# Six-wheel all-terrain robot chassis

## Who needs it
Technical colleges buy robot platforms through a yearly public tender. Students add their own controllers, sensors and tools, then drive on grass, gravel and bare soil. The colleges do their own repairs with hand tools and a soldering iron.

## What it must do
- Carry 5 kg on top, plus up to four battery packs.
- Reach 5 km/h on short grass, fully loaded.
- Climb a 10° ramp 5 m long, fully loaded.
- Turn round in a passage 700 mm wide.
- Drive with all wheels where the ground under one wheel is 40 mm higher than under the opposite one, fully loaded.
- Keep 30 mm of ground clearance, fully loaded.
- Lean less than 10° with the 5 kg set 20 mm off centre.

## Limits
- Size: 500 x 360 x 160 mm.
- Mass: 3.5 kg without packs and payload.
- Use: dry weather, 0 to 40 °C, with dust and grit.

## What it must fit
- Packs the colleges own: 7.2 V, 135 x 47 x 24 mm, about 0.4 kg each.
- Their motor drivers: two channels, 20 A each, with bare wire ends.
- Their modules: 4 mm holes at 10 mm pitch, on a flat area of at least 350 x 100 mm.
- Model-truck wheels with a 12 mm hexagon drive and an M4 screw.

## Volume and price
- 1,500 a year.
- Tender price at most €250, so about €120 to make.

## Who makes it
A maker of teaching equipment with machining, sheet metal, welding, printing and assembly in house. It has regular suppliers for castings, mouldings, rubber, springs, turned parts, electronics and finishing.

---

## What full load asks of a wheel

I allow 3.1 kg for the chassis, 5 kg of payload and 1.6 kg of packs: 9.7 kg, or 95 N. Each of six wheels carries 16 N. On a crest the middle axle can carry everything, 48 N a wheel.

With 120 mm wheels and a rolling drag of 0.1 on grass:

- Grass: 95 × 0.1 × 0.06 / 6 = 0.095 N·m a wheel.
- 10° ramp: 95 × (0.174 + 0.098) × 0.06 / 6 = 0.26 N·m a wheel.

## Choosing the layout

| Question | Option | Result at the brief's limits |
|---|---|---|
| Drive | One motor a side, with belts | It must give 0.78 N·m on the ramp, and its belts must follow moving wheels. Rejected |
| | A gearmotor at each wheel | 0.26 N·m each, and no transmission in the frame. Chosen |
| Steering | Steered wheels | Needs actuators, and the driver has only two channels. Rejected |
| | Left side against right side | Needs no steering parts, and two channels are enough. Chosen |
| Wheel travel | Rocker beams | No springs, so bumps at 1.8 m/s reach the payload. Rejected |
| | Sprung swing arms | Each wheel moves by itself. Chosen |
| Packs | On the deck | They take the students' area and raise the weight. Rejected |
| | Between the axles | The deck stays clear. Chosen |

Three axle channels alternate with two battery boxes. A 70 mm channel, two 6 mm pads and a 73 mm box make the axle pitch 155 mm. Tyres of 128 mm over their spikes then stand 27 mm apart.

Half the permitted width is 180 mm. Pivot offset 30, arm 92 and half a tyre 32 add up to 154 mm with the arm level, so the gearmotor can lie in line with its wheel and needs no angle drive.

## Gearmotor and wheel

The bought 25 x 52 mm unit has 34:1 gearing, 350 rpm free at 7.2 V, 0.49 N·m stalled and 0.12 N·m continuous. On grass it runs at 350 × (1 − 0.095 / 0.49) = 282 rpm, or 6.4 km/h. A 75:1 gearbox would reach only 3.6 km/h unloaded.

The gearbox bushes are the wheel's only bearings, which saves a hub bearing and its housing. The price is a long overhang: the wheel's mid-plane is 42 mm from the gearbox face. On the crest, 48 N at 39 mm from the start of the shaft's flat bends it to 48 × 39 / 5.1 = 370 MPa, and the notch where the flat starts adds to that. Plain carbon steel wouldn't endure this for long, so before release the supplier must confirm a stronger shaft for this load, or the wheel needs a hub bearing after all. Either way its fatigue life must be tested.

A brass adapter turns the D-shaft into the 12 mm hexagon.

## An arm that swings 40°

Each arm is a T of two moulded shells. The stem clamps the gearbox, and the barrel turns about a fore-and-aft axis. Travel runs from 15° below level to 25° above. The channel's web is notched 40 mm wide over the stem, because the rising stem would otherwise hit it.

Frame pins 10 mm from the pivot run in slots in the barrel caps and stop the arm. On the crest the wheel gives 48 N × 83 mm = 4.0 N·m. Springs and mounts take an estimated 2.0 N·m, so the two pins of a middle arm share 2.0 / 0.010 = 200 N.

## Springs that also hold the body upright

A spring from each arm to the frame would relax as its wheel drops. Instead, two V-shaped torsion springs join the opposite arms of an axle, so they keep pushing the lower wheel down. They need no bracket on the frame.

Such springs alone don't resist lean. Their eyes are therefore clamped between hard rubber rings, whose grip holds the body. A limit wire between the arms keeps the springs preloaded when the chassis is empty.

The wire is 2.4 mm thick. Nominal stress at the stops is an estimated 1,250 MPa, or about 1,450 MPa with coil curvature, against a yield near 1,520 MPa; a set test has to confirm it. The lower coil is slimmer and hangs between the barrels, where it passes under the upper coil and the limit wire.

## Frame joints

Two pins and an M4 bolt join box and channel low down; a strap from the box ties the top. When only the middle axle touches the ground, each hanging end loads its inner joint with about 4.9 N·m. Over 38 mm, that pulls the strap with 130 N.

## Materials and processes at 1,500 a year

The cost limit rules out press dies for the sheet parts: the most numerous is needed only 4,500 times a year. The arms need 9,000 of each shell, which repays moulds. One upper shell serves both sides, and one cap serves both ends.

| Pieces | Material | Process | What it asks of the shape |
|---|---|---|---|
| Deck, channels, boxes | Aluminium 5052-H32, 2 mm | Punched, folded, anodised | 2 mm inside bends; open box corners |
| Arm shells | PA6-GF30 | Injection moulded | 1° draft, split along the axis |
| Frame pads | PA6 | Injection moulded | Ribs on one half of the thickness |
| Barrel caps | ABS | Injection moulded | Two slides for keys and pilot holes |
| Rims | ABS | Injection moulded, chromed | Slides between the flanges |
| Pivot sleeves, adapters | Brass C360 | Turned, nickel-plated | Round steps; hexagon from the bar |
| Mount sleeves | C10C steel | Cold-headed | One collar on a plain tube |
| Springs | Spring steel | Wound | Turns free of each other |
| Tyres, mount rings | Natural rubber | Press-moulded | Tyre opening wide enough to peel off its core |
| Tyre inserts | Polyurethane foam | Moulded | Parts on the crown |

Gearmotors, screws, pins, posts, wire rope, grommets and terminal strip are bought.

## Leads

Each motor has two 0.5 mm² leads. They are pinched between the shells, hang in a loop for the swing and rise through grommets to a six-pole, 32 A strip under the deck. Three motors in parallel draw 3 × 6.6 = 19.8 A stalled at 7.2 V, which leaves one driver channel only 0.2 A for the motors' tolerance. The strip's front ports stay free for the driver.

## Assembly and repair

1. Close each arm round its gearmotor and caps, then fit the adapter.
2. Join two arms with the lower spring, limit wire and upper spring.
3. Lower the channel over them and fit the pivots.
4. Build the frame outward from the middle axle, so that a long key still reaches each bolt.
5. Fit the deck, then the wheels.

A wheel comes off with one screw. An arm takes longer: the pivot screws beside a box are reached only after that frame joint is undone.

## Check against the brief

The model that follows doesn't yet contain the changes asked for below. Those under payload, unevenness, packs, driver and modules must be in it before release, and so must a slower gearbox if the buyer's answer on the passage calls for one.

- **5 kg payload: missed on four posts.** The deck stands on four posts, 360 mm apart lengthwise. With 5 kg at its middle the stress is 4,410 / 51 = 87 MPa, but a solid strip on free ends would sag 8.5 mm. The leads below have only 2.7 mm of room. Four more posts fit the channel holes 130 mm from the middle and shorten the span to 260 mm, and that sag to 3.2 mm. With these alone the deck may still touch the leads, so all eight posts must be 35 mm long instead of 30, which gives 7.7 mm of room. The perforated deck sags more than a solid strip, so this is still to be tested.
- **5 km/h on grass: met**, 6.4 km/h at 7.2 V.
- **10° ramp: to be tested.** The torque suffices, at about 1 m/s, but it is twice the continuous rating for 5 s.
- **700 mm passage: to be tested.** The corners sweep 541 mm. At a friction of 0.5, turning on the spot needs about 0.41 N·m a wheel, close to stall. Grippy floors will call for wider turns, but a turn about the wheels of one side already sweeps about 710 mm. The buyer must say whether the passage has such a floor; if so, the gearbox must be slower, about 45:1. That gives 0.49 × 45 / 34 = 0.65 N·m stalled, but on grass only 264 × (1 − 0.095 / 0.65) = 225 rpm, or 5.1 km/h, so both the turn and that speed must be tested with it.
- **40 mm unevenness: travel met**, about 52 mm at full load. The load left on the low wheel is to be tested. Near opposite stops the lower spring can brush a barrel, so its coil and legs must be reshaped to stay clear.
- **30 mm clearance: to be tested.** I estimate 34 mm under the barrels' screw heads, or 30 mm with the tyres' spikes sunk in, and both rely on the rubber's grip. On a crest, with the middle arms at their upper stops, only about 10 mm is left under their barrels; the buyer must say whether the 30 mm is asked there too.
- **Lean under 10°: to be tested**, estimated at 4 to 7°.
- **Size: met**, 438 x 317 x 141 mm at rest against 500 x 360 x 160 mm, 146 mm high on the longer posts, and about 327 mm wide with the arms at their upper stops.
- **Mass: met**, as the pieces add up to about 3.1 kg of the 3.5 kg allowed. The published mass of 2.7 kg is too low, so the first chassis must be weighed and that figure corrected.
- **Packs: met.** Two of 135 x 47 mm lie in each box, which is 140 mm long inside and 59 mm wide between its bolts, but nothing holds them down, and a loose pack can chafe the leads until they short. Each box must get a strap through two slots in its floor; students still have to take the deck off to change packs.
- **Driver: missed with fresh packs.** A stalled side draws 19.8 A at 7.2 V, but 19.8 × 8.4 / 7.2 = 23 A at the 8.4 V of a newly charged pack, so the driver must limit its output to 7.2 V, which is also the most the motors may get, and its current to 20 A. A 20 A channel can still burn a stalled motor or a shorted 0.5 mm² lead, so each motor needs its own slow fuse; tests must show that it outlasts a turn on the spot at about 6.6 × 0.41 / 0.49 = 5.5 A, yet blows at the 6.6 A of a stall before the motor burns.
- **Modules: met**, 37 x 11 holes of 4 mm at 10 mm pitch in a 390 x 120 mm deck, with 354 mm of its length flat between the screw heads; 350 x 100 mm is asked. Pan heads on the four added posts would leave only 94 mm across, so their deck screws must be countersunk.
- **Truck wheels: met**, with hexagon and M4 thread.
- **Dust, grit and 0 to 40 °C: to be tested.** The motors are unsealed, and the rubber stiffens in the cold.
- **Repair by the college: met**, though slow for an arm.
- **1,500 a year and €120: not costed.** Punched sheet, shared mouldings and the missing hub bearings serve them, but suppliers' prices and the work in house must be added up before release.

design.py (build123d, millimetres) builds the pieces and their assembly, and ends with product, the parts list, where each made piece names the folder of its shop programs. Its other words: bodies: what moves as one, the first standing still; joins: how the copies of a body hold; joints: a tree, each at 0 in the pose drawn; stops: copies that meet at the end of a range; couples: gears, screws, belts and cables; rolls: how it runs on the floor; springs: their two ends; cables: drawn only; order: each copy with the way it comes from, and how far; show: about six seconds of the product at work; along: threaded on before the wire is fixed; slings: cloth or cord fast to two bodies; carries: the load of its use; yearly: how many are made in a year; spec: the ratings, loads, sizes and flows of such a product; drives: what moves each axis; tools: tool points with their payload. Part 1 of 2:

FILE: design.py
"""Six-wheel all-terrain robot chassis: three sprung axles, two battery boxes and a perforated deck. The front is at -x, the left side at -y."""

from collections import namedtuple
from copy import deepcopy
from math import acos, asin, atan2, cos, degrees, radians, sin, sqrt, tan

from build123d import *


# Sheet frame
SHEET = 2
BEND_R = 2  # inside
GRID = 10
GRID_HOLE = 4
CORNER_R = 10
FRAME_W = 120
AXLE_PITCH = 155
DECK_L = 390
DECK_HOLES = (37, 11)
APRON_H = 26
APRON_ROWS = (10, 20)  # below the top
CHANNEL_L = 70
CHANNEL_H = 41
WALL_ROWS = (11, 21, 31)  # below the top, in channels and boxes alike
CHANNEL_COLUMNS = (-52, -40, -20, 0, 20, 40, 52)
WEB_HOLES = (6, 7)
NOTCH_W = 40  # room for the rising arm
NOTCH_Y = 35
NOTCH_R = 1
TAB_R = 5
TAB_X = 25
TAB_HOLES_Y = (40, 50)
PIVOT_Y = 30
PIVOT_DROP = WALL_ROWS[-1]
M3_CLEAR = 3.2
PIVOT_HOLE = 5.2
PAD_T = 6
PAD_W = 50
PAD_H = 38
PAD_R = 2
PAD_RIB = 2
PAD_BOSS = 9
STOP_Y = 20  # two pins locate each frame joint, and reach on into the arms' caps as their stops
STOP_PIN = (4, 14)  # ISO 2338
STOP_PRESS = 0.1
JOINT_COLUMNS = (-STOP_Y, 0, STOP_Y)  # pin, bolt and pin, in the lowest row
JOINT_HOLE = 4.2
FRAME_BOLT_L = 16
STRAP_W = 12  # ties the top of each frame joint
STRAP_HOLE = GRID_HOLE  # wide, as two bends and the pad lie between it and its nut
STRAP_END = 6  # past its screw
STRAP_RELIEF = (2, 4)  # wide, deep
CLINCH = (6.3, 1.5, 0.9)  # M3 self-clinching nut: body, its height, shank's height
BOX_L = AXLE_PITCH - CHANNEL_L - 2 * PAD_T
BOX_W = 144  # takes two 7.2 V sub-C packs of 135 x 47 x 24, one on the other, which go in with the deck off
BOX_H = 41
BOX_FLOOR_HOLES = (6, 13)
BOX_END_HOLES = 5
BOX_COLUMNS = (-60, -40, -20, 0, 20, 40, 60)
BOX_EXTRA_HOLE = (30, 16)  # across, below the top
BOX_GAP = 0.3  # each wall stops this short of its neighbour's inner face
BOX_RELIEF = 0.5  # the corner relief reaches this far past each bend
POST_H = 30
POST_AF = 5.5
POST_THREAD = 8

# Swing arm: x along the barrel, y out along the stem
DROOP = 7  # at rest, on the taut limit wire
RISE_LIMIT = 25  # the tyre then stands 6 from the deck, and the barrel 10 over the ground
DROOP_LIMIT = 15  # the limit wire lets an arm down so far once the opposite one is level
BARREL_D = 32
BARREL_L = 61
BARREL_BORE = 26
STEM_D = 31.5
STEM_L = 50
BLEND_R = 1.5
SEAM = 0.5  # stays open, so that the clamp screws grip the gearbox
DRAFT = 1
ROOT_R = 0.8  # in the inside corners of mouldings
EAR_SPAN = 50
EAR_W = 15
EAR_T = 4
EAR_RIB = 1.5
EAR_RIB_H = (5, 7)  # at the tip and at the stem, above the axis
CLAMP_X = 21
CLAMP_SCREW_L = 14
STEM_HOLE = 3
STEM_HOLE_Y = 40
STEM_HOLE_SINK = 0.6
LEAD_GRIP = (4.6, 1.3)  # the shells pinch both leads in this slot, and take the pull off the solder tabs
ANCHOR_X = 25
ANCHOR_STEP = 6  # spare holes either side set the preload; only one eye of each spring is moved
TAPPER_D = 2.6
TAPPER_CLEAR = 2.8
TAPPER_PILOT = 2.1
HEAD_SEAT = (5.4, 0.3)  # diameter, depth
ANCHOR_FLAT = (21, 9.4, 0.8)  # one seat under all three holes: long, wide, below the crown
WIRE_SEAT = (9.4, 1.4)  # diameter, depth
WIRE_X = 14.5  # one upper shell serves both sides, so it has this hole twice
WIRE_BOSS = (5.6, 7.5)  # diameter, foot above the axis
MOTOR_STOP = (3, 2, 9)  # wide, thick, foot above the axis
CAP_FLANGE = 1.8
CAP_L = 12.5
CAP_WALL = 4.4  # gives a screw in a spare hole two diameters
CAP_FLOOR = 5.4
CAP_HUB = 7
CAP_RIB = 5.6
CAP_PILOT_FOOT = 5  # from the axis
CAP_KEY = (14.4, 7, 5)  # radius, above and below the seam: the cap fits one way up, with its pilots under the shells' holes
KEY_PLAY = 0.1
CAP_POCKET = (11, 6, 8)  # in the face: long, wide, from the axis
STOP_SLOT = (4.6, 3.8)  # wide, deep
LEAD_IN = 0.4
SLEEVE_D = 5
SLEEVE_BORE = 3.1
SLEEVE_FLANGE = (7, 0.6)
SLEEVE_SEAT = (5.05, 4.5)  # in the cap: diameter, depth
SLEEVE_CHAMFER = 0.3
ARM_FLOAT = 0.4  # between each sleeve's flange and the wall
PIVOT_SCREW = (2.9, 16)
PIVOT_PILOT = 2.2

# Suspension. The springs carry the weight; the mounts clamp their eyes, and that keeps the body from leaning.
# Coils and legs hold enough wire to stay elastic with both arms at their stops.
# The mounts hold the body with 20 N m/rad, against 6 with which 5 kg on the deck topples it.
MOUNT_D = 9
MOUNT_RING = 3  # each of the two rubber rings, 75 Shore A
MOUNT_SQUEEZE = 0.4  # of each ring, with the screw tight on the sleeve
MOUNT_TUBE = 5  # eyes and rope bear on this steel, not on rubber or thread
MOUNT_COLLAR = 2
MOUNT_WASHER = (MOUNT_D, M3_CLEAR, 0.8)  # ISO 7093 M3: outside, bore, thickness
MOUNT_R = 0.4
SPRING_WIRE = 2.4  # as thick as the payload needs
COIL_TURNS = 3  # whole turns
COIL_PITCH = 2.6  # the turns lie free of each other
# A coil: its radius to the middle of the wire; its middle from the line of the eyes, beside and above their middle; the legs at its low and high end.
Coil = namedtuple("Coil", "radius reach beside above legs")
# A leg: its angle to the barrels and its straight length, at the coil and at the eye; an elbow between them is placed like a coil's middle.
Leg = namedtuple("Leg", "coil_angle coil_straight eye_angle eye_straight elbows", defaults=[()])
# The upper coil floats clear under the web, and its legs arch over the limit wire and inside that wire's mounts
UPPER_COIL = Coil(8, 30, -0.5, 0.7, (Leg(24, 5.5, 44, 4.5, [(18, -12, 5.5)]), Leg(18, 24, 42, 5)))
# The lower coil is slim enough to hang between the barrels, where it passes under the upper coil and the limit wire
LOWER_COIL = Coil(6, 34, 0.2, -11, (Leg(4, 7, 36, 9, [(26.5, -7.5, -8)]), Leg(28, 3.5, 22, 14)))
KNEE_R = 4.5
EYE_BORE = 5.4
EYE_NECK = 20  # the leg bends back so far before it curls, and the full load lies on the curl
EYE_ANGLE = 300
SPRING_PRELOAD = 9  # degrees; holds the limit wire taut under the empty chassis
ROPE_D = 1
FERRULE = (3.8, 2.2, 4.5)  # wide, thick, long
FERRULE_AT = 8  # from the middle of its eye

# Gearmotor 25 x 52, 34:1, bought whole: z along the shaft from the front face
GEARBOX_D = 25
GEARBOX_L = 21
GEARBOX_WALL = 0.7
MOTOR_L = 52
CAN_D = 24.4
CAN_WALL = 0.8
FRONT_PLATE = 3.5
BASE_PLATE = 3
GEARBOX_WEB = (10.2, 12)  # behind the face
FACE_HOLES = 17  # two M3
CASE_SCREWS = 18.6
BUSH = (7, 2.5)  # diameter, standing out
SHAFT_D = 4
SHAFT_L = 12.5
SHAFT_FLAT = 3.5
PIN_D = 2  # gear pins, rotor shaft and the output's rear journal
BUSH_PLAY = 0.04
MODULE = 0.4
BACKLASH = 0.1
MESHES = ((12, 22), (12, 20), (10, 22), (10, 22), (10, 23))  # pinion and wheel, from the motor on
MESH_LEVELS = ((15.9, 17.5), (14.1, 15.7), (12.3, 13.9), (7.7, 9.9), (4, 7.5))  # behind the face
END_FLOAT = 0.2
BRUSH_CAP = 2.5
MAGNET = (16.4, 27, 43, 130)  # bore, from and to behind the face, arc
ARMATURE = (15.6, 28, 42)  # diameter, from and to behind the face
COMMUTATOR = (5, 45, 48.5)
TAB = (8.5, 4, 2.4, 0.4)  # from the axis, long, wide, thick
STALL_TORQUE = 0.49
FREE_RPM = 350

# Wheel: z along the axle from the tyre's mid-plane, outward
WHEEL_Y = 92  # from the pivot
ADAPTER_GAP = 3  # from the gearbox face
ADAPTER_D = 9  # leaves the set screw five turns of thread, as in an M3 nut
ADAPTER_BORE_L = 11
ADAPTER_HEX_L = 7
ADAPTER_THREAD_L = 10
ADAPTER_PILOTS = ((3.8, 12), (3.3, 12.5))  # drill and depth under the reamed bore and under the M4
DRILL_POINT = 0.3
ADAPTER_CHAMFER = 0.5
SET_SCREW_Z = 4
HEX_AF = 12  # the 12 mm wheel hexagon of model trucks
HEX_PLAY = 0.2
RIM_D = 62
RIM_W = 60
RIM_WALL = 2
BEAD_D = 55  # the 2.2 inch bead seat of model trucks
WELL_D = 50
WELL_Z = 22.5
RIM_TAPER = 0.6  # the barrel is this much thinner at its open end
DISC_Z = 24.5
STUD_RING = 21  # inner radius
FACE_RING = 1.2  # wide; it joins the spokes' ridges
STUDS = (18, 2.2, 1.6)  # count, diameter, height
SPOKES = 6
SPOKE_W = 7
SPOKE_RIDGE = (1.4, 1.5)  # wide, high
SPOKE_RIB = (1.2, 10)  # thick, deep
HUB_D = 18
HUB_PROUD = 2
HUB_WELL = 13
HUB_Z = (-1, 5, 8)  # mouth and floor of the hexagon, seat of the screw
M4_CLEAR = 4.3
WHEEL_SCREW_L = 12
WASHER = (9, 4.3, 0.8)  # ISO 7089 M4: outside, bore, thickness
LOCK_WASHER = (7.6, 4.1, 0.9)  # DIN 127 B M4, pressed flat
TYRE_D = 120  # over the lugs
TYRE_W = 64  # over the bulge of the sidewalls
TYRE_WALL = 1.5
CROWN_SHARE = 0.58  # of the width, between the shoulders
CROWN_DROP = 1.8
CROWN_SEAM = 0.8  # a half-round bead
LUG_H = 3
LUGS = 18  # a side
LUG_W = 7
LUG_LINE = ((-4.3, 0, 20), (7.4, 22.5, 9), (8.6, 33, 0))  # its middle line: round the tyre, from the mid-plane, slope of the flanks
LUG_PEAK = 5  # from the mid-plane
SHOULDER = 27  # where the lugs' crown ends
LUG_END = (50.5, 42)  # radii between which a lug's side is flush with the sidewall
SIDEWALL_R = 41  # widest
BEAD_W = 4.5
BEAD_STRETCH = 1  # the bead is moulded so much smaller than its seat
SPIKES = ((7, 64, 0, 3), (22.5, 61.5, 7.5, 10))  # from the mid-plane, radius of the tip, angle round the tyre, lean
SPIKE_D = (4.8, 2.4)
SPIKE_L = 5.5  # with its root in the lug
FOAM_R = 3

# Wiring: the terminal strip lies under the deck
LEAD_D = 1.6  # 0.5 mm2
LEAD_HOLES_Y = GRID
LEAD_RUN = 26.5  # above the frame: a battery pack slides in under the leads, and drops into its box
LEAD_LANE = 2.5  # between the leads of one pole
LEAD_LOOP = 10  # hangs so far under the pivots, below the lower spring's coil
STRIP_X = -GRID / 2  # its bolts stand clear of the upper spring's legs
STRIP_POLES = 6
STRIP_W = 19
STRIP_H = 15.5
STRIP_TUBE = 5.4
STRIP_BORE = 3.5
STRIP_HEAD = 4.8
STRIP_SY = 4.8
STRIP_MID = 1.2 + STRIP_TUBE / 2
STRIP_SEAT = STRIP_MID + STRIP_TUBE / 2 + 0.8
GROMMET = (6.5, 2.5, 1.2)  # flange, bore, flange thickness

# Worked out from the above
BEND_OUT = BEND_R + SHEET
PIVOT_Z = (WHEEL_Y + SPIKES[0][0]) * sin(radians(DROOP)) + SPIKES[0][1] * cos(radians(DROOP))
FRAME_Z = PIVOT_Z + PIVOT_DROP
DECK_Z = FRAME_Z + POST_H + SHEET
STRAP_X = BOX_L / 2 + PAD_T + CHANNEL_L / 2 - TAB_X  # its screw, from the box's middle
CAP_X = BARREL_L / 2 + CAP_FLANGE
SLEEVE_X = CHANNEL_L / 2 + ARM_FLOAT + SLEEVE_FLANGE[1]
SLEEVE_L = SLEEVE_X - CAP_X + SLEEVE_SEAT[1]
MOUNT_L = MOUNT_COLLAR + 2 * (MOUNT_RING - MOUNT_SQUEEZE) + SPRING_WIRE
MOUNT_H = MOUNT_L + MOUNT_WASHER[2]
MOUNT_EYE = (MOUNT_COLLAR + MOUNT_L) / 2
MOUNT_Z = BARREL_D / 2 - ANCHOR_FLAT[2]
WIRE_Z = BARREL_D / 2 - WIRE_SEAT[1]
SPRING_ARM = MOUNT_Z + MOUNT_EYE
ROPE_ARM = WIRE_Z + MOUNT_H - MOUNT_EYE
SPRING_HALF = PIVOT_Y + SPRING_ARM * sin(radians(DROOP))
ROPE_HALF = PIVOT_Y + ROPE_ARM * sin(radians(DROOP))
EYE_R = (EYE_BORE + SPRING_WIRE) / 2
LEG_OFFSET = EYE_R * (2 * cos(radians(EYE_NECK)) - 1)  # from the eye's middle
CAP_SCREW_Z = CAP_X - ANCHOR_X
BEAD_R = (BEAD_D - BEAD_STRETCH) / 2
BEAD_Z = RIM_W / 2 - RIM_WALL - 0.1
HEX_CORNERS = HEX_AF / cos(radians(30))
ADAPTER_L = WHEEL_Y + HUB_Z[1] - STEM_L - ADAPTER_GAP
CENTRES = [MODULE * sum(mesh) / 2 for mesh in MESHES]
PIN_SPREAD = degrees(acos((CENTRES[0] ** 2 + CENTRES[4] ** 2 - CENTRES[1] ** 2) / (2 * CENTRES[0] * CENTRES[4])))

UP = (Align.CENTER, Align.CENTER, Align.MIN)
DOWN = (Align.CENTER, Align.CENTER, Align.MAX)
BOTH = (-1, 1)


def polar(radius, angle):
    return radius * cos(radians(angle)), radius * sin(radians(angle))


def drafted(length):
    return length * tan(radians(DRAFT))


PINS = [polar(CENTRES[0], 90 + PIN_SPREAD / 2), polar(CENTRES[4], 90 - PIN_SPREAD / 2)]


# ---------------------------------------------------------------- frame


def folded_blank(length, height):
    """An inverted U across the frame, its top at z = 0, with the free corners rounded."""
    with BuildPart() as blank:
        with BuildSketch(Plane.XZ):
            with Locations((0, -height)):
                RectangleRounded(length, 2 * height, BEND_OUT)
                RectangleRounded(length - 2 * SHEET, 2 * (height - SHEET), BEND_R, mode=Mode.SUBTRACT)
                Rectangle(length, height, align=(Align.CENTER, Align.MAX), mode=Mode.SUBTRACT)
        extrude(amount=FRAME_W / 2, both=True)
        fillet(blank.edges().filter_by(Axis.X).group_by(Axis.Z)[0], CORNER_R)
    return blank.part


def grid_line(count):
    return [(k - (count - 1) / 2) * GRID for k in range(count)]


def wall_holes(columns):
    """The holes of a wall that takes a frame joint, each as across, below the top and diameter."""
    return [(y, row, JOINT_HOLE if row == PIVOT_DROP and y in JOINT_COLUMNS else GRID_HOLE) for y in columns for row in WALL_ROWS]


CHANNEL_WALL_HOLES = wall_holes(CHANNEL_COLUMNS) + [(j * PIVOT_Y, PIVOT_DROP, PIVOT_HOLE) for j in BOTH]
BOX_SIDE_HOLES = wall_holes(BOX_COLUMNS) + [(j * BOX_EXTRA_HOLE[0], BOX_EXTRA_HOLE[1], GRID_HOLE) for j in BOTH]


def make_deck():
    with BuildPart() as deck:
        add(folded_blank(DECK_L, APRON_H))
        with BuildSketch():
            with GridLocations(GRID, GRID, *DECK_HOLES):
                Circle(GRID_HOLE / 2)
        extrude(amount=-SHEET, mode=Mode.SUBTRACT)
        with BuildSketch(Plane.YZ):
            with Locations([(y, -row) for y in grid_line(DECK_HOLES[1]) for row in APRON_ROWS]):
                Circle(GRID_HOLE / 2)
        extrude(amount=DECK_L / 2, both=True, mode=Mode.SUBTRACT)
    return deck.part


def make_axle_channel():
    with BuildPart() as channel:
        add(folded_blank(CHANNEL_L, CHANNEL_H))
        with BuildSketch():
            with Locations((0, FRAME_W / 2), (0, -FRAME_W / 2)):
                RectangleRounded(NOTCH_W, FRAME_W - 2 * NOTCH_Y, NOTCH_R)
        extrude(amount=-SHEET, mode=Mode.SUBTRACT)
        fillet(channel.edges().filter_by(Axis.Z).filter_by(lambda e: abs(e.center().Y) > FRAME_W / 2 - 0.1 and abs(e.center().X) < NOTCH_W / 2 + 0.1), TAB_R)
        with BuildSketch():
            with GridLocations(GRID, GRID, *WEB_HOLES):
                Circle(GRID_HOLE / 2)
            with Locations([(i * TAB_X, j * y) for i in BOTH for j in BOTH for y in TAB_HOLES_Y]):
                Circle(GRID_HOLE / 2)
            with Locations([(i * TAB_X, 0) for i in BOTH]):
                Circle(JOINT_HOLE / 2)
        extrude(amount=-SHEET, mode=Mode.SUBTRACT)
        with BuildSketch(Plane.YZ):
            for y, row, d in CHANNEL_WALL_HOLES:
                with Locations((y, -row)):
                    Circle(d / 2)
        extrude(amount=CHANNEL_L / 2, both=True, mode=Mode.SUBTRACT)
    return channel.part


def box_walls(span, width, holes):
    """Two opposite walls of the battery box with their bends, `span` apart along x; `width` is the box the other way."""
    with BuildPart() as walls:
        with BuildSketch(Plane.XZ):
            with Locations((0, BOX_H)):
                RectangleRounded(span, 2 * BOX_H, BEND_OUT)
                RectangleRounded(span - 2 * SHEET, 2 * (BOX_H - SHEET), BEND_R, mode=Mode.SUBTRACT)
            Rectangle(span, 2 * (BEND_OUT + BOX_RELIEF), mode=Mode.INTERSECT)
        extrude(amount=width / 2 - BEND_OUT - BOX_RELIEF, both=True)
        with BuildSketch(Plane.YZ.offset(span / 2), Plane.YZ.offset(SHEET - span / 2)) as wall:
            with Locations((0, BOX_H)):
                Rectangle(width - 2 * (SHEET + BOX_GAP), BOX_H - BEND_OUT - BOX_RELIEF, align=(Align.CENTER, Align.MAX))
            fillet(wall.vertices().group_by(Axis.Y)[-1], CORNER_R)
            for across, row, d in holes:
                with Locations((across, BOX_H - row)):
                    Circle(d / 2, mode=Mode.SUBTRACT)
        extrude(amount=-SHEET)
    return walls.part


def box_strap():
    """Bent out of the top of a side wall, it reaches over the pad and lies on the channel's web."""
    corner = (Align.MIN, Align.MAX)
    with BuildPart() as strap:
        with BuildSketch(Plane.XZ):
            with Locations((BOX_L / 2 - SHEET, BOX_H + SHEET)):
                RectangleRounded(BOX_L, BOX_H, BEND_OUT, align=corner)
                Rectangle(STRAP_X + STRAP_END - BOX_L / 2 + SHEET, BEND_OUT, align=corner, mode=Mode.INTERSECT)
            with Locations((BOX_L / 2, BOX_H)):
                RectangleRounded(BOX_L, BOX_H, BEND_R, align=corner, mode=Mode.SUBTRACT)
        extrude(amount=STRAP_W / 2, both=True)
        fillet(strap.edges().filter_by(Axis.Z).group_by(Axis.X)[-1], TAB_R)
        with Locations((STRAP_X, 0, BOX_H)):
            Cylinder(STRAP_HOLE / 2, SHEET, align=UP, mode=Mode.SUBTRACT)
    return strap.part


def make_battery_box():
    with BuildPart() as box:
        add(box_walls(BOX_L, BOX_W, BOX_SIDE_HOLES))
        with BuildSketch(Plane.YZ):
            with Locations((0, BOX_H)):
                Rectangle(STRAP_W, 2 * BEND_R)
                with GridLocations(STRAP_W + STRAP_RELIEF[0], 1, 2, 1):
                    SlotOverall(2 * STRAP_RELIEF[1], STRAP_RELIEF[0], rotation=90)
        extrude(amount=BOX_L / 2, both=True, mode=Mode.SUBTRACT)
        with PolarLocations(0, 2):
            add(box_strap())
        add(box_walls(BOX_W, BOX_L, [(x, row, GRID_HOLE) for x in grid_line(BOX_END_HOLES) for row in WALL_ROWS]), rotation=(0, 0, 90))
        with BuildSketch():
            with GridLocations(GRID, GRID, *BOX_FLOOR_HOLES):
                Circle(GRID_HOLE / 2)
        extrude(amount=SHEET, mode=Mode.SUBTRACT)
    return box.part


def make_frame_pad():
    """A hard spacer between box and channel, on which the frame bolt is drawn tight. Half its thickness is ribbed; y is up."""
    holes = [(y, WALL_ROWS[1] - PIVOT_DROP) for y in JOINT_COLUMNS]
    with BuildPart() as pad:
        with BuildSketch():
            RectangleRounded(PAD_W, PAD_H, PAD_R)
        extrude(amount=PAD_T / 2, both=True, taper=DRAFT)
        with BuildSketch() as pockets:
            Rectangle(PAD_W - 2 * PAD_RIB, PAD_H - 2 * PAD_RIB)
            with Locations(holes):
                Circle(PAD_BOSS / 2, mode=Mode.SUBTRACT)
            with Locations(holes[1]):
                Rectangle(PAD_W, PAD_RIB, mode=Mode.SUBTRACT)
            Rectangle(PAD_RIB, PAD_H, mode=Mode.SUBTRACT)
            fillet(pockets.vertices(), ROOT_R)
        extrude(amount=PAD_T / 2, mode=Mode.SUBTRACT)
        fillet([edge for floor in pad.faces().filter_by(Plane.XY).group_by(Axis.Z)[1] for edge in floor.edges()], 0.75 * ROOT_R)
        with Locations(holes[1]):
            Cylinder(M4_CLEAR / 2, PAD_T, mode=Mode.SUBTRACT)
        with Locations(holes[::2]):
            Cylinder((STOP_PIN[0] - STOP_PRESS) / 2, PAD_T, mode=Mode.SUBTRACT)
    return pad.part


# ---------------------------------------------------------------- swing arm


def ear_ribs():
    """A rib along each edge of the ears, rising toward the stem."""
    root = sqrt((STEM_D / 2) ** 2 - EAR_RIB_H[1] ** 2) - 1
    with BuildPart() as ribs:
        with BuildSketch(Plane.XY.offset(SEAM / 2)):
            with Locations((0, STEM_L - EAR_RIB / 2), (0, STEM_L - EAR_W + EAR_RIB / 2)):
                Rectangle(EAR_SPAN, EAR_RIB)
        extrude(amount=EAR_RIB_H[1], taper=DRAFT)
        with BuildSketch(Plane.XZ):
            Polygon((-EAR_SPAN / 2, 0), (EAR_SPAN / 2, 0), (EAR_SPAN / 2, EAR_RIB_H[0]), (root, EAR_RIB_H[1]), (-root, EAR_RIB_H[1]), (-EAR_SPAN / 2, EAR_RIB_H[0]), align=None)
        extrude(amount=-STEM_L - 1, mode=Mode.INTERSECT)
    return ribs.part


def cored_hole(d, low, high):
    """A hole of diameter d at height `low`, with draft upward from there."""
    with BuildPart() as pin:
        with Locations((0, 0, low)):
            Cone(d / 2, d / 2 + drafted(high - low), high - low, align=UP)
    return pin.part


def lead_grip(length):
    with BuildPart() as slot:
        with BuildSketch(Plane.XZ):
            SlotOverall(*LEAD_GRIP)
        extrude(amount=length)
    return slot.part


def key_seats(height):
    """Room in both ends of a shell for the caps' keys, which stand `height` above the axis."""
    with BuildPart() as seats:
        with BuildSketch():
            with GridLocations(2 * CAP_X, 1, 2, 1):
                Rectangle(2 * (CAP_FLOOR + LEAD_IN), BARREL_D)
        extrude(amount=height + KEY_PLAY, taper=DRAFT)
        Cylinder(CAP_KEY[0] + KEY_PLAY, 2 * BARREL_L, rotation=(0, 90, 0), mode=Mode.INTERSECT)
    return seats.part


def anchor_flats():
    """Fills the barrel out to a flat under each row of spring holes."""
    with BuildPart() as flats:
        with BuildSketch(Plane.XY.offset(MOUNT_Z)):
            with GridLocations(2 * ANCHOR_X, 1, 2, 1):
                SlotOverall(*ANCHOR_FLAT[:2], rotation=90)
        extrude(amount=-BARREL_D / 8, taper=-DRAFT)
    return flats.part


def arm_shell(key_height, *pads):
    """Half of the T, above the seam: the barrel holds the two caps and the stem clamps the gearbox."""
    ear_y, top = STEM_L - EAR_W / 2, BARREL_D / 2
    with BuildPart() as shell:
        Cylinder(BARREL_D / 2, BARREL_L, rotation=(0, 90, 0))
        Cylinder(STEM_D / 2, STEM_L, rotation=(-90, 0, 0), align=UP)
        split(bisect_by=Plane.XY.offset(-top / 4))
        fillet(shell.edges().filter_by(GeomType.BSPLINE), BLEND_R)
        with BuildSketch(Plane.XY.offset(SEAM / 2)):
            with Locations((0, ear_y)):
                Rectangle(EAR_SPAN, EAR_W)
        extrude(amount=EAR_T, taper=DRAFT)
        fillet(shell.edges().filter_by(Axis.Y).filter_by(lambda e: abs(e.center().Z - SEAM / 2 - EAR_T) < 0.01 and abs(e.center().X) < STEM_D / 2), ROOT_R)
        add([ear_ribs(), *pads])
        with BuildSketch(Plane.XY.offset(SEAM / 2)):  # draft on the three open ends
            with Locations((0, STEM_L)):
                Rectangle(BARREL_L, STEM_L + BARREL_D, align=(Align.CENTER, Align.MAX))
        extrude(amount=BARREL_D, taper=DRAFT, mode=Mode.INTERSECT)
        Cylinder(BARREL_BORE / 2, BARREL_L + 2, rotation=(0, 90, 0), mode=Mode.SUBTRACT)
        Cylinder(GEARBOX_D / 2, STEM_L + 1, rotation=(-90, 0, 0), align=UP, mode=Mode.SUBTRACT)
        add([lead_grip(BARREL_D), key_seats(key_height)], mode=Mode.SUBTRACT)
        with BuildSketch(Plane.XY.offset(MOTOR_STOP[2])):  # sets the gearbox flush with the stem
            with Locations((0, STEM_L - MOTOR_L - END_FLOAT)):
                Rectangle(*MOTOR_STOP[:2], align=(Align.CENTER, Align.MAX))
        extrude(amount=BARREL_BORE / 2 + 1 - MOTOR_STOP[2], taper=-DRAFT)
        with Locations([(i * CLAMP_X, ear_y) for i in BOTH]):
            Cylinder(M3_CLEAR / 2, top, align=UP, mode=Mode.SUBTRACT)
        with Locations((0, STEM_HOLE_Y)):
            add(cored_hole(STEM_HOLE, GEARBOX_D / 2 - 1, top + 1), mode=Mode.SUBTRACT)
            with Locations((0, 0, STEM_D / 2 - STEM_HOLE_SINK)):
                Cone(STEM_HOLE / 2, STEM_HOLE / 2 + 1, 1, align=UP, mode=Mode.SUBTRACT)
        with GridLocations(2 * ANCHOR_X, ANCHOR_STEP, 2, 3):
            add(cored_hole(TAPPER_CLEAR, BARREL_BORE / 2 - 3, top + 1), mode=Mode.SUBTRACT)
    return shell.part


def make_lower_shell():
    with BuildPart() as shell:
        add(arm_shell(CAP_KEY[2]))
        with Locations([(i * ANCHOR_X, 0, BARREL_D / 2 - HEAD_SEAT[1]) for i in BOTH]):
            Cylinder(HEAD_SEAT[0] / 2, 1, align=UP, mode=Mode.SUBTRACT)
    return shell.part


def make_upper_shell():
    with BuildPart() as shell:
        add(arm_shell(CAP_KEY[1], anchor_flats()))
        with Locations([(i * (ANCHOR_X + 1), 0, MOUNT_Z) for i in BOTH]):  # the flats run out at the barrel's ends
            Box(ANCHOR_FLAT[1] + 2, ANCHOR_FLAT[0], 1, align=UP, mode=Mode.SUBTRACT)
        boss_h = BARREL_BORE / 2 + 1 - WIRE_BOSS[1]
        with Locations([(i * WIRE_X, 0, WIRE_BOSS[1]) for i in BOTH]):
            Cone(WIRE_BOSS[0] / 2, WIRE_BOSS[0] / 2 + drafted(boss_h), boss_h, align=UP)
        with Locations([(i * WIRE_X, 0) for i in BOTH]):
            add(cored_hole(TAPPER_PILOT, WIRE_BOSS[1], BARREL_D / 2), mode=Mode.SUBTRACT)
            with Locations((0, 0, WIRE_Z)):
                Cylinder(WIRE_SEAT[0] / 2, 2, align=UP, mode=Mode.SUBTRACT)
    return shell.part


def make_barrel_cap():
    """Plugs the barrel, takes a screw through each shell and carries the pivot sleeve. Outer face at z = 0, y up.

    The frame's stop pin runs in the curved slot on the inner side; there are two, so that one cap serves both ends."""
    stop_r = PIVOT_Y - STOP_Y
    play = degrees(((STOP_SLOT[0] - STOP_PIN[0]) / 2 - drafted(STOP_SLOT[1])) / stop_r)
    with BuildPart() as cap:
        Cylinder(BARREL_D / 2, CAP_FLANGE, align=UP)
        Cylinder(BARREL_BORE / 2, CAP_L, align=UP)
        chamfer([cap.edges().sort_by(Axis.Z)[k] for k in (0, -1)], LEAD_IN)
        with BuildSketch():
            Circle(CAP_KEY[0])
            with Locations((0, (CAP_KEY[1] - CAP_KEY[2]) / 2)):
                Rectangle(BARREL_D, CAP_KEY[1] + CAP_KEY[2], mode=Mode.INTERSECT)
        extrude(amount=CAP_FLOOR)
        inner, lean = BARREL_BORE / 2 - CAP_WALL, drafted(CAP_L - CAP_FLOOR)
        with BuildSketch(Plane.XZ) as pocket:
            Polygon((CAP_HUB / 2 + lean, CAP_FLOOR), (inner - lean, CAP_FLOOR), (inner, CAP_L), (CAP_HUB / 2, CAP_L), align=None)
            fillet(pocket.vertices().group_by(Axis.Y)[0], ROOT_R)
        revolve(axis=Axis.Z, mode=Mode.SUBTRACT)
        with BuildSketch(Plane.XZ):  # the rib that takes the screws
            Polygon((-CAP_RIB / 2, CAP_FLOOR), (CAP_RIB / 2, CAP_FLOOR), (CAP_RIB / 2 - lean, CAP_L), (lean - CAP_RIB / 2, CAP_L), align=None)
        extrude(amount=inner + 1, both=True)
        with BuildSketch():
            with BuildLine(mode=Mode.PRIVATE):
                track = CenterArc((0, 0), stop_r, play - DROOP_LIMIT, DROOP_LIMIT + RISE_LIMIT - 2 * play)
            SlotArc(track, STOP_SLOT[0])
            mirror(about=Plane.YZ)
            with GridLocations(1, 2 * CAP_POCKET[2], 1, 2):
                SlotOverall(*CAP_POCKET[:2])
        extrude(amount=STOP_SLOT[1], dir=(0, 0, 1), taper=DRAFT, mode=Mode.SUBTRACT)
        with BuildSketch(Plane.XZ):  # the sleeve's seat and its screw's pilot, each with half the usual draft
            seat, floor, pilot = SLEEVE_SEAT[0] / 2, SLEEVE_SEAT[1], PIVOT_PILOT / 2
            mouth = seat + drafted(floor) / 2
            Polygon((0, 0), (mouth + LEAD_IN, 0), (mouth, LEAD_IN), (seat, floor), (pilot, floor), (pilot + drafted(CAP_L) / 2, CAP_L), (0, CAP_L), align=None)
        revolve(axis=Axis.Z, mode=Mode.SUBTRACT)
        for j in BOTH:
            with BuildSketch(Plane.XZ.offset(j * CAP_PILOT_FOOT)):
                with Locations([(k * ANCHOR_STEP, CAP_SCREW_Z) for k in (-1, 0, 1)]):
                    Circle(TAPPER_PILOT / 2)
            extrude(amount=j * BARREL_BORE / 2, mode=Mode.SUBTRACT)
    return cap.part


def make_pivot_sleeve():
    """Goes in from outside, through the channel's wall, in which it turns; its screw draws it tight into the cap. The flange's face is at z = 0."""
    with BuildPart() as sleeve:
        Cylinder(SLEEVE_FLANGE[0] / 2, SLEEVE_FLANGE[1], align=UP)
        Cylinder(SLEEVE_D / 2, SLEEVE_L, align=UP)
        chamfer(sleeve.edges().sort_by(Axis.Z)[-1], SLEEVE_CHAMFER)
        Cylinder(SLEEVE_BORE / 2, SLEEVE_L, align=UP, mode=Mode.SUBTRACT)
    return sleeve.part


# ---------------------------------------------------------------- suspension


def make_rubber_mount():
    """One lies under each eye and one over it. Drawn as moulded: a spring's eye stands in it by as much as it squeezes it."""
    with BuildPart() as mount:
        Cylinder(MOUNT_D / 2, MOUNT_RING, align=UP)
        fillet(mount.edges().filter_by(GeomType.CIRCLE), MOUNT_R)
        Cylinder(MOUNT_TUBE / 2, MOUNT_RING, align=UP, mode=Mode.SUBTRACT)
    return mount.part


def make_mount_sleeve():
    """Screwed tight on the barrel, it takes the eye's push and sets the rings' squeeze."""
    with BuildPart() as sleeve:
        Cylinder(MOUNT_D / 2, MOUNT_COLLAR, align=UP)
        fillet(sleeve.edges().filter_by(GeomType.CIRCLE), MOUNT_R)
        Cylinder(MOUNT_TUBE / 2, MOUNT_L, align=UP)
        chamfer(sleeve.edges().sort_by(Axis.Z)[-1], SLEEVE_CHAMFER)
        Cylinder(TAPPER_CLEAR / 2, MOUNT_L, align=UP, mode=Mode.SUBTRACT)
    return sleeve.part


def coil_angle(coil):
    return 360 * COIL_TURNS + 180 - sum(leg.coil_angle for leg in coil.legs)


def coil_point(coil, share):
    """A place along the coil, from its low end, and its direction there; both ends run out level, into the legs."""
    angle = 270 - coil.legs[0].coil_angle - coil_angle(coil) * share
    middle = Vector(-coil.reach, coil.beside, coil.above + COIL_PITCH * coil_angle(coil) / 360 * (share - 0.5))
    return middle + polar(coil.radius, angle), Vector(*polar(1, angle - 90), COIL_PITCH / radians(360) / coil.radius * (0 < share < 1)).normalized()


def eye_point(coil, j, along, across):
    """A place in the plane of the eye on side j, which is square to its mount: along the leg from the eye's middle, and outward."""
    return (Pos(0, j * SPRING_HALF) * Rot(-j * DROOP, 0, 0) * Rot(0, 0, j * coil.legs[j > 0].eye_angle) * Pos(along, j * across)).position


def spring_leg(coil, j):
    """The wire's middle line on side j, from the coil to the tip of the eye."""
    (start, heading), sizes = coil_point(coil, j > 0), coil.legs[j > 0]
    elbows = [Vector(-reach, beside, above) for reach, beside, above in sizes.elbows]
    curl = [eye_point(coil, j, *polar(EYE_R, EYE_ANGLE * share - 90 - EYE_NECK)) for share in (0, 0.5, 1)]
    with BuildLine() as leg:
        knee, neck = (eye_point(coil, j, -back, -LEG_OFFSET) for back in (sizes.eye_straight, 2 * EYE_R * sin(radians(EYE_NECK))))
        FilletPolyline(start, start + heading * j * sizes.coil_straight, *elbows, knee, neck, radius=KNEE_R)
        TangentArc(neck, curl[0], tangent=neck - knee)
        ThreePointArc(*curl)
    return leg.line


def v_spring(coil):
    """A V with the coil at its point; it winds tighter as the eyes close."""
    arcs = round(coil_angle(coil) / 20)
    legs = [spring_leg(coil, j) for j in BOTH]
    with BuildPart() as spring:
        with BuildLine() as path:
            add(legs)
            for k in range(arcs):
                start, middle, end = (coil_point(coil, (k + share) / arcs) for share in (0, 0.5, 1))
                Spline(start[0], middle[0], end[0], tangents=[start[1], end[1]])
        wire = path.wire()
        with BuildSketch(Plane(wire @ 0, z_dir=wire % 0)):
            Circle(SPRING_WIRE / 2)
        sweep(path=wire)
    return spring.part


def make_torsion_spring():
    return v_spring(UPPER_COIL)


def make_lower_torsion_spring():
    return v_spring(LOWER_COIL)


def make_limit_wire():
    """Wire rope with an eye at each end, held taut by the springs."""
    eye_r, strand = (MOUNT_TUBE + ROPE_D) / 2 + 0.05, ROPE_D / 2 + 0.02
    mouth, tail = ROPE_HALF - FERRULE_AT, ROPE_HALF - FERRULE_AT - FERRULE[2]
    with BuildPart() as rope:
        with BuildLine() as path:
            for j in BOTH:
                along = Vector(0, j)
                Line((strand, j * tail), (strand, j * mouth))
                Spline((strand, j * mouth), (eye_r, j * ROPE_HALF), tangents=[along, along])
                ThreePointArc((eye_r, j * ROPE_HALF), (0, j * (ROPE_HALF + eye_r)), (-eye_r, j * ROPE_HALF))
                Spline((-eye_r, j * ROPE_HALF), (-strand, j * mouth), tangents=[-along, -along])
                Line((-strand, j * mouth), (-strand, j * tail))
            Line((strand, -tail), (strand, tail))
        wire = path.wire()
        with BuildSketch(Plane(wire @ 0, z_dir=wire % 0)):
            Circle(ROPE_D / 2)
        sweep(path=wire)
    return rope.part


def make_ferrule():
    with BuildPart() as ferrule:
        with BuildSketch(Plane.XZ):
            SlotOverall(*FERRULE[:2])
            SlotOverall(2 * ROPE_D + 0.04, ROPE_D, mode=Mode.SUBTRACT)
        extrude(amount=FERRULE[2] / 2, both=True)
    return ferrule.part


# ---------------------------------------------------------------- wheel


def make_wheel_adapter():
    """Shaft end at z = 0. The set screw bears on the shaft's flat; the hexagon drives the rim."""
    shank, corner, face = ADAPTER_D / 2, HEX_CORNERS / 2 + 0.1, HEX_AF / 2 - ADAPTER_CHAMFER
    with BuildPart() as adapter:
        with BuildSketch(Plane.XZ):
            Polygon((0, 0), (shank - ADAPTER_CHAMFER, 0), (shank, ADAPTER_CHAMFER), (shank, ADAPTER_L - ADAPTER_HEX_L), (corner, ADAPTER_L - ADAPTER_HEX_L),
                    (corner, ADAPTER_L - corner + face), (face, ADAPTER_L), (0, ADAPTER_L), align=None)
        revolve(axis=Axis.Z)
        with BuildSketch():
            RegularPolygon(HEX_AF / 2, 6, major_radius=False)
        extrude(amount=ADAPTER_L, mode=Mode.INTERSECT)
        ends = (Plane.YX, Plane.XY.offset(ADAPTER_L))
        for end, (d, depth), (drill, drilled) in zip(ends, ((SHAFT_D, ADAPTER_BORE_L), (4, ADAPTER_THREAD_L)), ADAPTER_PILOTS):
            with Locations(end):
                Cylinder(d / 2, depth, align=DOWN, mode=Mode.SUBTRACT)
                Cylinder(drill / 2, drilled, align=DOWN, mode=Mode.SUBTRACT)
                with Locations((0, 0, -drilled)):
                    Cone(0, drill / 2, DRILL_POINT * drill, align=DOWN, mode=Mode.SUBTRACT)
        Cone(SHAFT_D / 2 + 0.3, SHAFT_D / 2, 0.3, align=UP, mode=Mode.SUBTRACT)
        with Locations((0, 0, SET_SCREW_Z)):
            Cylinder(3 / 2, ADAPTER_D, rotation=(0, 90, 0), align=UP, mode=Mode.SUBTRACT)
    return adapter.part


def make_rim():
    """A drop-centre barrel with a shallow face of six ridged spokes inside a ring of dummy bolt heads."""
    lip, edge, seat, well = RIM_D / 2, RIM_W / 2, BEAD_D / 2, WELL_D / 2
    bore, back = well - RIM_WALL + RIM_TAPER, DISC_Z - RIM_WALL
    with BuildPart() as rim:
        with BuildSketch(Plane.XZ) as section:
            outer = [(well, WELL_Z - 1), (seat, WELL_Z + 0.5), (seat, edge - RIM_WALL - 0.1), (lip, edge - RIM_WALL + 0.1), (lip, edge), (lip - 1.5, edge), (lip - 2, edge - 0.6),
                     (seat - 1.2, edge - 1.2), (seat - RIM_WALL + 0.2, edge - 2), (seat - RIM_WALL, DISC_Z)]
            Polygon(*outer, (STUD_RING, DISC_Z), (STUD_RING, back), (bore - drafted(2 * back), back), (bore, -back), *[(r, -z) for r, z in outer[::-1]], align=None)
            fillet(section.vertices().group_by(Axis.X)[-1], 0.6)
            fillet(section.vertices().filter_by(lambda v: STUD_RING + 0.1 < v.X < seat - 1.9 and abs(v.Y) < DISC_Z + 0.1), ROOT_R)
        revolve(axis=Axis.Z)
        with BuildSketch(Plane.XY.offset(back)):
            with PolarLocations(STUD_RING / 2, SPOKES):
                Rectangle(STUD_RING + 1, SPOKE_W)
        extrude(amount=RIM_WALL)
        with BuildSketch(Plane.XY.offset(DISC_Z)):
            with PolarLocations((HUB_D / 2 - 1.5 + STUD_RING) / 2, SPOKES):
                with GridLocations(1, SPOKE_W - SPOKE_RIDGE[0], 1, 2):
                    Rectangle(STUD_RING - HUB_D / 2 + 1.5, SPOKE_RIDGE[0])
        extrude(amount=SPOKE_RIDGE[1])
        with BuildSketch(Plane.XZ):
            ring, crest = STUD_RING - FACE_RING, DISC_Z + SPOKE_RIDGE[1]
            Polygon((ring, back), (STUD_RING, back), (STUD_RING, crest), (ring + drafted(crest - back), crest), align=None)
        revolve(axis=Axis.Z)
        with Locations((0, 0, DISC_Z)):
            with PolarLocations((STUD_RING + seat - RIM_WALL) / 2, STUDS[0]):
                Cone(STUDS[1] / 2, STUDS[1] / 2 - 0.2, STUDS[2], align=UP)
        with BuildSketch(Plane.XY.offset(back)):
            with PolarLocations((HUB_D / 2 - 1 + bore) / 2, SPOKES):
                Rectangle(bore + 2.4 - HUB_D / 2, SPOKE_RIB[0])
        extrude(amount=-SPOKE_RIB[1], taper=DRAFT)
        with BuildSketch(Plane.XZ):
            Polygon((0, HUB_Z[0]), (HUB_D / 2 - drafted(back - HUB_Z[0]), HUB_Z[0]), (HUB_D / 2, back), (HUB_D / 2, DISC_Z), (HUB_D / 2 - 0.5, DISC_Z + HUB_PROUD), (0, DISC_Z + HUB_PROUD), align=None)
        revolve(axis=Axis.Z)
        with BuildSketch(Plane.XZ) as screw_well:
            Polygon((0, HUB_Z[2]), (HUB_WELL / 2, HUB_Z[2]), (HUB_WELL / 2 + drafted(edge - HUB_Z[2]), edge), (0, edge), align=None)
            fillet(screw_well.vertices().sort_by(Axis.X)[-2], ROOT_R)
        revolve(axis=Axis.Z, mode=Mode.SUBTRACT)
        Cylinder(M4_CLEAR / 2, RIM_W, mode=Mode.SUBTRACT)
        with BuildSketch(Plane.XY.offset(HUB_Z[1])):
            RegularPolygon((HEX_AF + HEX_PLAY) / 2, 6, major_radius=False)
        extrude(amount=HUB_Z[0] - HUB_Z[1], taper=-DRAFT / 2, mode=Mode.SUBTRACT)
    return rim.part


def tread_line(inset):
    """Three points across the crown of the carcass, `inset` under its outside."""
    crown, half = TYRE_D / 2 - LUG_H - inset, CROWN_SHARE * (TYRE_W / 2 - inset)
    return (crown - CROWN_DROP, -half), (crown, 0), (crown - CROWN_DROP, half)


def carcass(inset, sidewall):
    """The tyre without its tread, `inset` under the outside and closed along the bead seat. `sidewall` runs on from the shoulder: an arc's two points, then corners."""
    with BuildPart() as body:
        with BuildSketch(Plane.XZ):
            with BuildLine():
                tread = Spline(*tread_line(inset))
                for j in BOTH:
                    points = [(r, j * z) for r, z in sidewall]
                    shoulder = TangentArc(tread @ (j > 0), (SIDEWALL_R + 3.5, j * (TYRE_W / 2 - inset - 0.9)), tangent=j * (tread % (j > 0)))
                    ThreePointArc(shoulder @ 1, *points[:2])
                    Polyline(points[1:])
                Line((sidewall[-1][0], -sidewall[-1][1]), sidewall[-1])
            make_face()
        revolve(axis=Axis.Z)
    return body.part


def tyre_room():
    """The hollow of the tyre. The sidewall thickens toward its bead."""
    wide = TYRE_W / 2 - TYRE_WALL
    return carcass(TYRE_WALL, [(SIDEWALL_R, wide - 0.3), (SIDEWALL_R - 4, wide - 1.4), (BEAD_R, BEAD_Z - BEAD_W)])

def tyre_lug():
    """One bar of the chevron with its two spikes, at +x on the +z side."""
    wide = TYRE_W / 2
    with BuildPart() as lug:
        with BuildSketch(Plane.XZ.rotated((0, 0, -30))):
            with BuildLine():
                crown = CenterArc((0, LUG_PEAK), TYRE_D / 2, -10, 10 + degrees(asin(2 * (SHOULDER - LUG_PEAK) / TYRE_D)))
                Polyline(crown @ 1, (LUG_END[0], wide - 0.6), (LUG_END[1], wide - 0.4), (LUG_END[1], -1), crown @ 0)
            make_face()
        revolve(axis=Axis.Z, revolution_arc=60)
        for depth in (-1, TYRE_D / 2 - LUG_END[1] + 3):
            with BuildSketch(Plane.YZ.offset(TYRE_D / 2 - depth)):
                with BuildLine():
                    flanks = [ThreePointArc(*[(y + j * (LUG_W / 2 + depth * tan(radians(slope))), z) for y, z, slope in LUG_LINE]) for j in BOTH]
                    for end in (0, 1):
                        Line(flanks[0] @ end, flanks[1] @ end)
                make_face()
        loft(ruled=True, mode=Mode.INTERSECT)
        for z, tip, turn, lean in SPIKES:
            with BuildPart(mode=Mode.PRIVATE) as spike:
                Cone(SPIKE_D[0] / 2, SPIKE_D[1] / 2, SPIKE_L, align=DOWN)
                chamfer(spike.edges().sort_by(Axis.Z)[-1], SPIKE_D[1] / 5)
            add(Rot(0, 0, turn) * Pos(tip, 0, z) * Rot(0, 90 - lean, 0) * Rot(0, 0, 45) * spike.part)
    return lug.part


def make_tyre():
    lug, wide, heel = tyre_lug(), TYRE_W / 2, RIM_D / 2 + 0.3
    with BuildPart() as tyre:
        add(carcass(0, [(SIDEWALL_R, wide), (heel + 0.7, wide - 2.4), (heel, BEAD_Z), (BEAD_R, BEAD_Z)]))
        Torus(TYRE_D / 2 - LUG_H, CROWN_SEAM / 2)
        bars = (lug, mirror(lug, Plane.XY, mode=Mode.PRIVATE))
        add([deepcopy(bars[k % 2]).rotate(Axis.Z, 180 * k / LUGS) for k in range(2 * LUGS)])  # the two halves are staggered
        add(tyre_room(), mode=Mode.SUBTRACT)
    return tyre.part


def make_foam_insert():
    """Stands in the rim's well and backs the tread."""
    with BuildPart() as foam:
        with BuildSketch(Plane.XZ) as section:
            with BuildLine():
                crown = Spline(*tread_line(TYRE_WALL))
                half = (crown @ 1).Y
                bore = WELL_D / 2 + drafted(half)
                Polyline(crown @ 1, (bore, half), (WELL_D / 2, 0), (bore, -half), crown @ 0)
            make_face()
            fillet(section.vertices().filter_by(lambda v: abs(v.Y) > 1), FOAM_R)
        revolve(axis=Axis.Z)
    return foam.part


# ---------------------------------------------------------------- gearmotor, bought whole


def spur(teeth):
    """The outline of a spur gear, one tooth on +x."""
    pitch = MODULE * teeth / 2
    base, root, tip = pitch * cos(radians(20)), pitch - 1.25 * MODULE, pitch + 0.9 * MODULE

    def half_angle(r):
        pressure = acos(min(base / r, 1))
        return degrees((1.571 * MODULE - BACKLASH) / (2 * pitch) + tan(radians(20)) - radians(20) - tan(pressure) + pressure)

    with BuildSketch() as gear:
        with BuildLine():
            for k in range(teeth):
                at = 360 * k / teeth
                for j in BOTH:
                    ThreePointArc(*[polar(r, at + j * half_angle(r)) for r in (base, pitch, tip)])
                Line(polar(tip, at - half_angle(tip)), polar(tip, at + half_angle(tip)))
                sides = at + half_angle(base), at + 360 / teeth - half_angle(base)
                Polyline(polar(base, sides[0]), polar(root, sides[0]), polar(root, sides[1]), polar(base, sides[1]))
        make_face()
    return gear.sketch


def toothed(teeth, start, end):
    with BuildPart() as gear:
        with BuildSketch(Plane.XY.offset(-start)):
            add(spur(teeth))
        extrude(amount=start - end)
    return gear.part


def turned(*steps):
    """Stacked cylinders on the z axis, each as diameter and two depths behind the gearbox face."""
    with BuildPart() as stack:
        for d, start, end in steps:
            with Locations((0, 0, -start)):
                Cylinder(d / 2, end - start, align=DOWN)
    return stack.part


BASE_Z = GEARBOX_L - BASE_PLATE
CAP_Z = MOTOR_L - BRUSH_CAP
CASE_SCREW_AT = [(i * CASE_SCREWS / 2, 0) for i in BOTH]
FACE_HOLE_AT = [(0, j * FACE_HOLES / 2) for j in BOTH]
LONG_SCREW = ((4.4, 0.2, 1.8), (2.5, 1.8, GEARBOX_L - 0.5))
SHORT_SCREW = ((4.4, BASE_Z + 0.2, BASE_Z + 1.6), (2.5, BASE_Z + 1.6, GEARBOX_L + 2))
FRONT_BUSH = ((BUSH[0], -BUSH[1], FRONT_PLATE + 0.3),)
REAR_BUSH = ((3.2, MESH_LEVELS[3][1] - 0.1, GEARBOX_WEB[1]),)
MOTOR_BUSHES = ((5, BASE_Z + 1, GEARBOX_L + 2), (5, CAP_Z, MOTOR_L + 0.5))


def make_front_plate():
    with BuildPart() as plate:
        add(turned((GEARBOX_D, 0, FRONT_PLATE)))
        chamfer(plate.edges().filter_by(GeomType.CIRCLE), 0.2)
        add(turned(*FRONT_BUSH), mode=Mode.SUBTRACT)
        with Locations(FACE_HOLE_AT):
            add(turned((3, 0, FRONT_PLATE)), mode=Mode.SUBTRACT)
        with Locations(CASE_SCREW_AT):
            add(turned((LONG_SCREW[0][0] + 0.2, 0, LONG_SCREW[0][2]), LONG_SCREW[1]), mode=Mode.SUBTRACT)
        with Locations(PINS):
            add(turned((PIN_D, 1, FRONT_PLATE)), mode=Mode.SUBTRACT)
    return plate.part


def make_gear_housing():
    bore = GEARBOX_D - 2 * GEARBOX_WALL
    with BuildPart() as housing:
        add(turned((GEARBOX_D, FRONT_PLATE, BASE_Z)))
        for start, end in ((FRONT_PLATE, GEARBOX_WEB[0]), (GEARBOX_WEB[1], BASE_Z)):
            add(turned((bore, start, end)), mode=Mode.SUBTRACT)
        add(turned(*REAR_BUSH), mode=Mode.SUBTRACT)
        for at, d in ((PINS[0], MODULE * (MESHES[3][0] + 4)), (PINS[1], PIN_D), *[(at, LONG_SCREW[1][0]) for at in CASE_SCREW_AT]):
            with Locations(at):
                add(turned((d, *GEARBOX_WEB)), mode=Mode.SUBTRACT)
    return housing.part


def make_base_plate():
    with BuildPart() as plate:
        add(turned((GEARBOX_D, BASE_Z, GEARBOX_L)))
        add(turned((6.4, BASE_Z, GEARBOX_L)), mode=Mode.SUBTRACT)
        with Locations(CASE_SCREW_AT):
            add(turned(LONG_SCREW[1]), mode=Mode.SUBTRACT)
        with Locations(FACE_HOLE_AT):
            add(turned((SHORT_SCREW[0][0] + 0.2, BASE_Z, SHORT_SCREW[0][2]), SHORT_SCREW[1]), mode=Mode.SUBTRACT)
        with Locations(PINS):
            add(turned((PIN_D, BASE_Z, BASE_Z + 1.5)), mode=Mode.SUBTRACT)
    return plate.part


def make_gear_pins():
    with BuildPart() as pins:
        with Locations(PINS):
            add(turned((PIN_D, 1, BASE_Z + 1.5)))
    return pins.part


def make_case_screws():
    with BuildPart() as screws:
        for places, screw in ((CASE_SCREW_AT, LONG_SCREW), (FACE_HOLE_AT, SHORT_SCREW)):
            with Locations(places):
                add(turned(*screw))
                with Locations((0, 0, -screw[0][1])):
                    add(cross_recess(screw[0][0], 1), mode=Mode.SUBTRACT)
    return screws.part


def make_bushes():
    """The output shaft's two bushes, the rotor's two, and a spacer on each gear pin."""
    with BuildPart() as bushes:
        add(turned(*FRONT_BUSH, *REAR_BUSH, *MOTOR_BUSHES))
        add(turned((SHAFT_D, -SHAFT_L, MESH_LEVELS[4][0]), (PIN_D, MESH_LEVELS[4][0], MOTOR_L + 1)), mode=Mode.SUBTRACT)
        for at, start, end in ((PINS[0], FRONT_PLATE, MESH_LEVELS[3][0] - END_FLOAT), (PINS[1], MESH_LEVELS[1][1] + END_FLOAT, BASE_Z)):
            with Locations(at):
                add(turned((3, start, end)))
                add(turned((PIN_D, start, end)), mode=Mode.SUBTRACT)
    return bushes.part


def compound_gear(stage):
    """The wheel of this mesh, in one with the pinion of the next."""
    (start, end), pinion_start = MESH_LEVELS[stage], MESH_LEVELS[stage + 1][0]
    with BuildPart() as gear:
        add(toothed(MESHES[stage][1], start, end))
        add(toothed(MESHES[stage + 1][0], pinion_start, start))
        add(turned((PIN_D + BUSH_PLAY, pinion_start, end)), mode=Mode.SUBTRACT)
    return gear.part


def make_first_gear():
    return compound_gear(0)


def make_second_gear():
    return compound_gear(1)


def make_third_gear():
    return compound_gear(2)


def make_fourth_gear():
    return compound_gear(3)


def make_output_shaft():
    start, end = MESH_LEVELS[4]
    with BuildPart() as shaft:
        add(turned((SHAFT_D - BUSH_PLAY, -SHAFT_L, start)))
        chamfer(shaft.edges().sort_by(Axis.Z)[-1], 0.3)
        with Locations((SHAFT_FLAT - SHAFT_D / 2, 0, SHAFT_L)):
            Box(SHAFT_D, SHAFT_D, SHAFT_L - ADAPTER_GAP, align=(Align.MIN, Align.CENTER, Align.MAX), mode=Mode.SUBTRACT)
        add(toothed(MESHES[4][1], start, end))
        add(turned((3, end, REAR_BUSH[0][1] - END_FLOAT), (PIN_D - BUSH_PLAY, end, GEARBOX_WEB[1])))
    return shaft.part


def make_motor_can():
    with BuildPart() as can:
        add(turned((CAN_D, GEARBOX_L, CAP_Z), (6.4, BASE_Z + 1, GEARBOX_L)))
        add(turned((CAN_D - 2 * CAN_WALL, GEARBOX_L + 1, CAP_Z), MOTOR_BUSHES[0]), mode=Mode.SUBTRACT)
        with Locations(FACE_HOLE_AT):
            add(turned(SHORT_SCREW[1]), mode=Mode.SUBTRACT)
    return can.part


def make_magnets():
    bore, start, end, arc = MAGNET
    with BuildPart() as magnets:
        with BuildSketch(Plane.XZ):
            with Locations((bore / 2, -end)):
                Rectangle((CAN_D - bore) / 2 - CAN_WALL, end - start, align=Align.MIN)
        one = revolve(axis=Axis.Z, revolution_arc=arc)
        add(one, rotation=(0, 0, 180))
    return magnets.part


def make_brushes():
    """Two brass leaves that bear on the commutator and end as the solder tabs."""
    out, long, wide, thick = TAB
    with BuildPart() as brushes:
        with PolarLocations(0, 2):
            with Locations((out, 0, -COMMUTATOR[1] - 1)):
                Box(thick, wide, MOTOR_L + long - COMMUTATOR[1] - 1, align=DOWN)
                Box(out - COMMUTATOR[0] / 2 - 0.03, wide, 1.5, align=(Align.MAX, Align.CENTER, Align.MAX))
    return brushes.part


def make_brush_cap():
    with BuildPart() as cap:
        add(turned((CAN_D, CAP_Z, MOTOR_L), (6.4, MOTOR_L, MOTOR_L + 1.5)))
        add(turned(MOTOR_BUSHES[1]), mode=Mode.SUBTRACT)
        add(make_brushes(), mode=Mode.SUBTRACT)
    return cap.part


def make_rotor():
    """Shaft, three-pole lamination stack and pinion."""
    d, start, end = ARMATURE
    with BuildPart() as rotor:
        with BuildSketch(Plane.XY.offset(-end)):
            Circle(d / 2)
            Circle(d / 2 - 1.2, mode=Mode.SUBTRACT)
            with PolarLocations(d / 2, 3, start_angle=60):
                Rectangle(4, 2, mode=Mode.SUBTRACT)
            with PolarLocations(d / 4 - 0.3, 3):
                Rectangle(d / 2 - 0.6, 2.4)
            Circle(2.2)
        extrude(amount=end - start)
        add(turned((PIN_D - BUSH_PLAY, MESH_LEVELS[0][0], MOTOR_L + 0.3), (3.5, MOTOR_BUSHES[0][2] + END_FLOAT, start - 3)))
        add(toothed(MESHES[0][0], MESH_LEVELS[0][0], MESH_LEVELS[0][1] + 1))
    return rotor.part


def make_winding():
    """A coil round each pole, and the commutator."""
    d, start, end = ARMATURE
    with BuildPart() as winding:
        with BuildSketch(Plane.YZ.offset(2.6)):
            with Locations((0, -(start + end) / 2)):
                RectangleRounded(6, end - start + 3.6, 1.8)
                Rectangle(2.4, end - start, mode=Mode.SUBTRACT)
        coil = extrude(amount=3.2, mode=Mode.PRIVATE)
        with PolarLocations(0, 3):
            add(coil)
        add(turned(COMMUTATOR, (3.5, COMMUTATOR[2], CAP_Z - END_FLOAT)))
        add(turned((PIN_D - BUSH_PLAY, COMMUTATOR[1], CAP_Z)), mode=Mode.SUBTRACT)
    return winding.part


# ---------------------------------------------------------------- standard parts


def cross_recess(head_d, depth):
    with BuildPart() as recess:
        Box(0.55 * head_d, 0.13 * head_d, depth, align=DOWN)
        Box(0.13 * head_d, 0.55 * head_d, depth, align=DOWN)
    return recess.part


def pan_screw(d, length, head_d, head_h, point=0):
    with BuildPart() as screw:
        Cylinder(head_d / 2, head_h, align=UP)
        fillet(screw.edges().sort_by(Axis.Z)[-1], 0.55 * head_h)
        Cylinder(d / 2, length - point, align=DOWN)
        if point:
            with Locations((0, 0, -length)):
                Cone(0.1 * d, d / 2, point, align=UP)
        with Locations((0, 0, head_h)):
            add(cross_recess(head_d, 0.6 * head_h), mode=Mode.SUBTRACT)
    return screw.part


def make_m3_screw(length):
    return pan_screw(3, length, 5.6, 2.4)


def make_tapping_screw(length):
    return pan_screw(TAPPER_D, length, 4.9, 2.16, point=2.08)


def make_pivot_screw():
    return pan_screw(*PIVOT_SCREW, 5.5, 2.41, point=2.32)


def make_wheel_screw():
    return pan_screw(4, WHEEL_SCREW_L, 8, 3.1)


def make_washer(outside, bore, thick):
    with BuildPart() as washer:
        Cylinder(outside / 2, thick, align=UP)
        Cylinder(bore / 2, thick, align=UP, mode=Mode.SUBTRACT)
    return washer.part


def make_lock_washer():
    with BuildPart() as washer:
        add(make_washer(*LOCK_WASHER))
        with Locations(Location((LOCK_WASHER[0] / 2, 0, LOCK_WASHER[2] / 2), (30, 0, 0))):
            Box(LOCK_WASHER[0] / 2, 0.3, 4 * LOCK_WASHER[2], mode=Mode.SUBTRACT)
    return washer.part


def make_socket_screw(d, length, head_d, key):
    with BuildPart() as screw:
        Cylinder(head_d / 2, d, align=UP)
        chamfer(screw.edges().sort_by(Axis.Z)[-1], d / 10)
        Cylinder(d / 2, length, align=DOWN)
        with BuildSketch(Plane.XY.offset(d)):
            RegularPolygon(key / 2, 6, major_radius=False)
        extrude(amount=-0.55 * d, mode=Mode.SUBTRACT)
    return screw.part
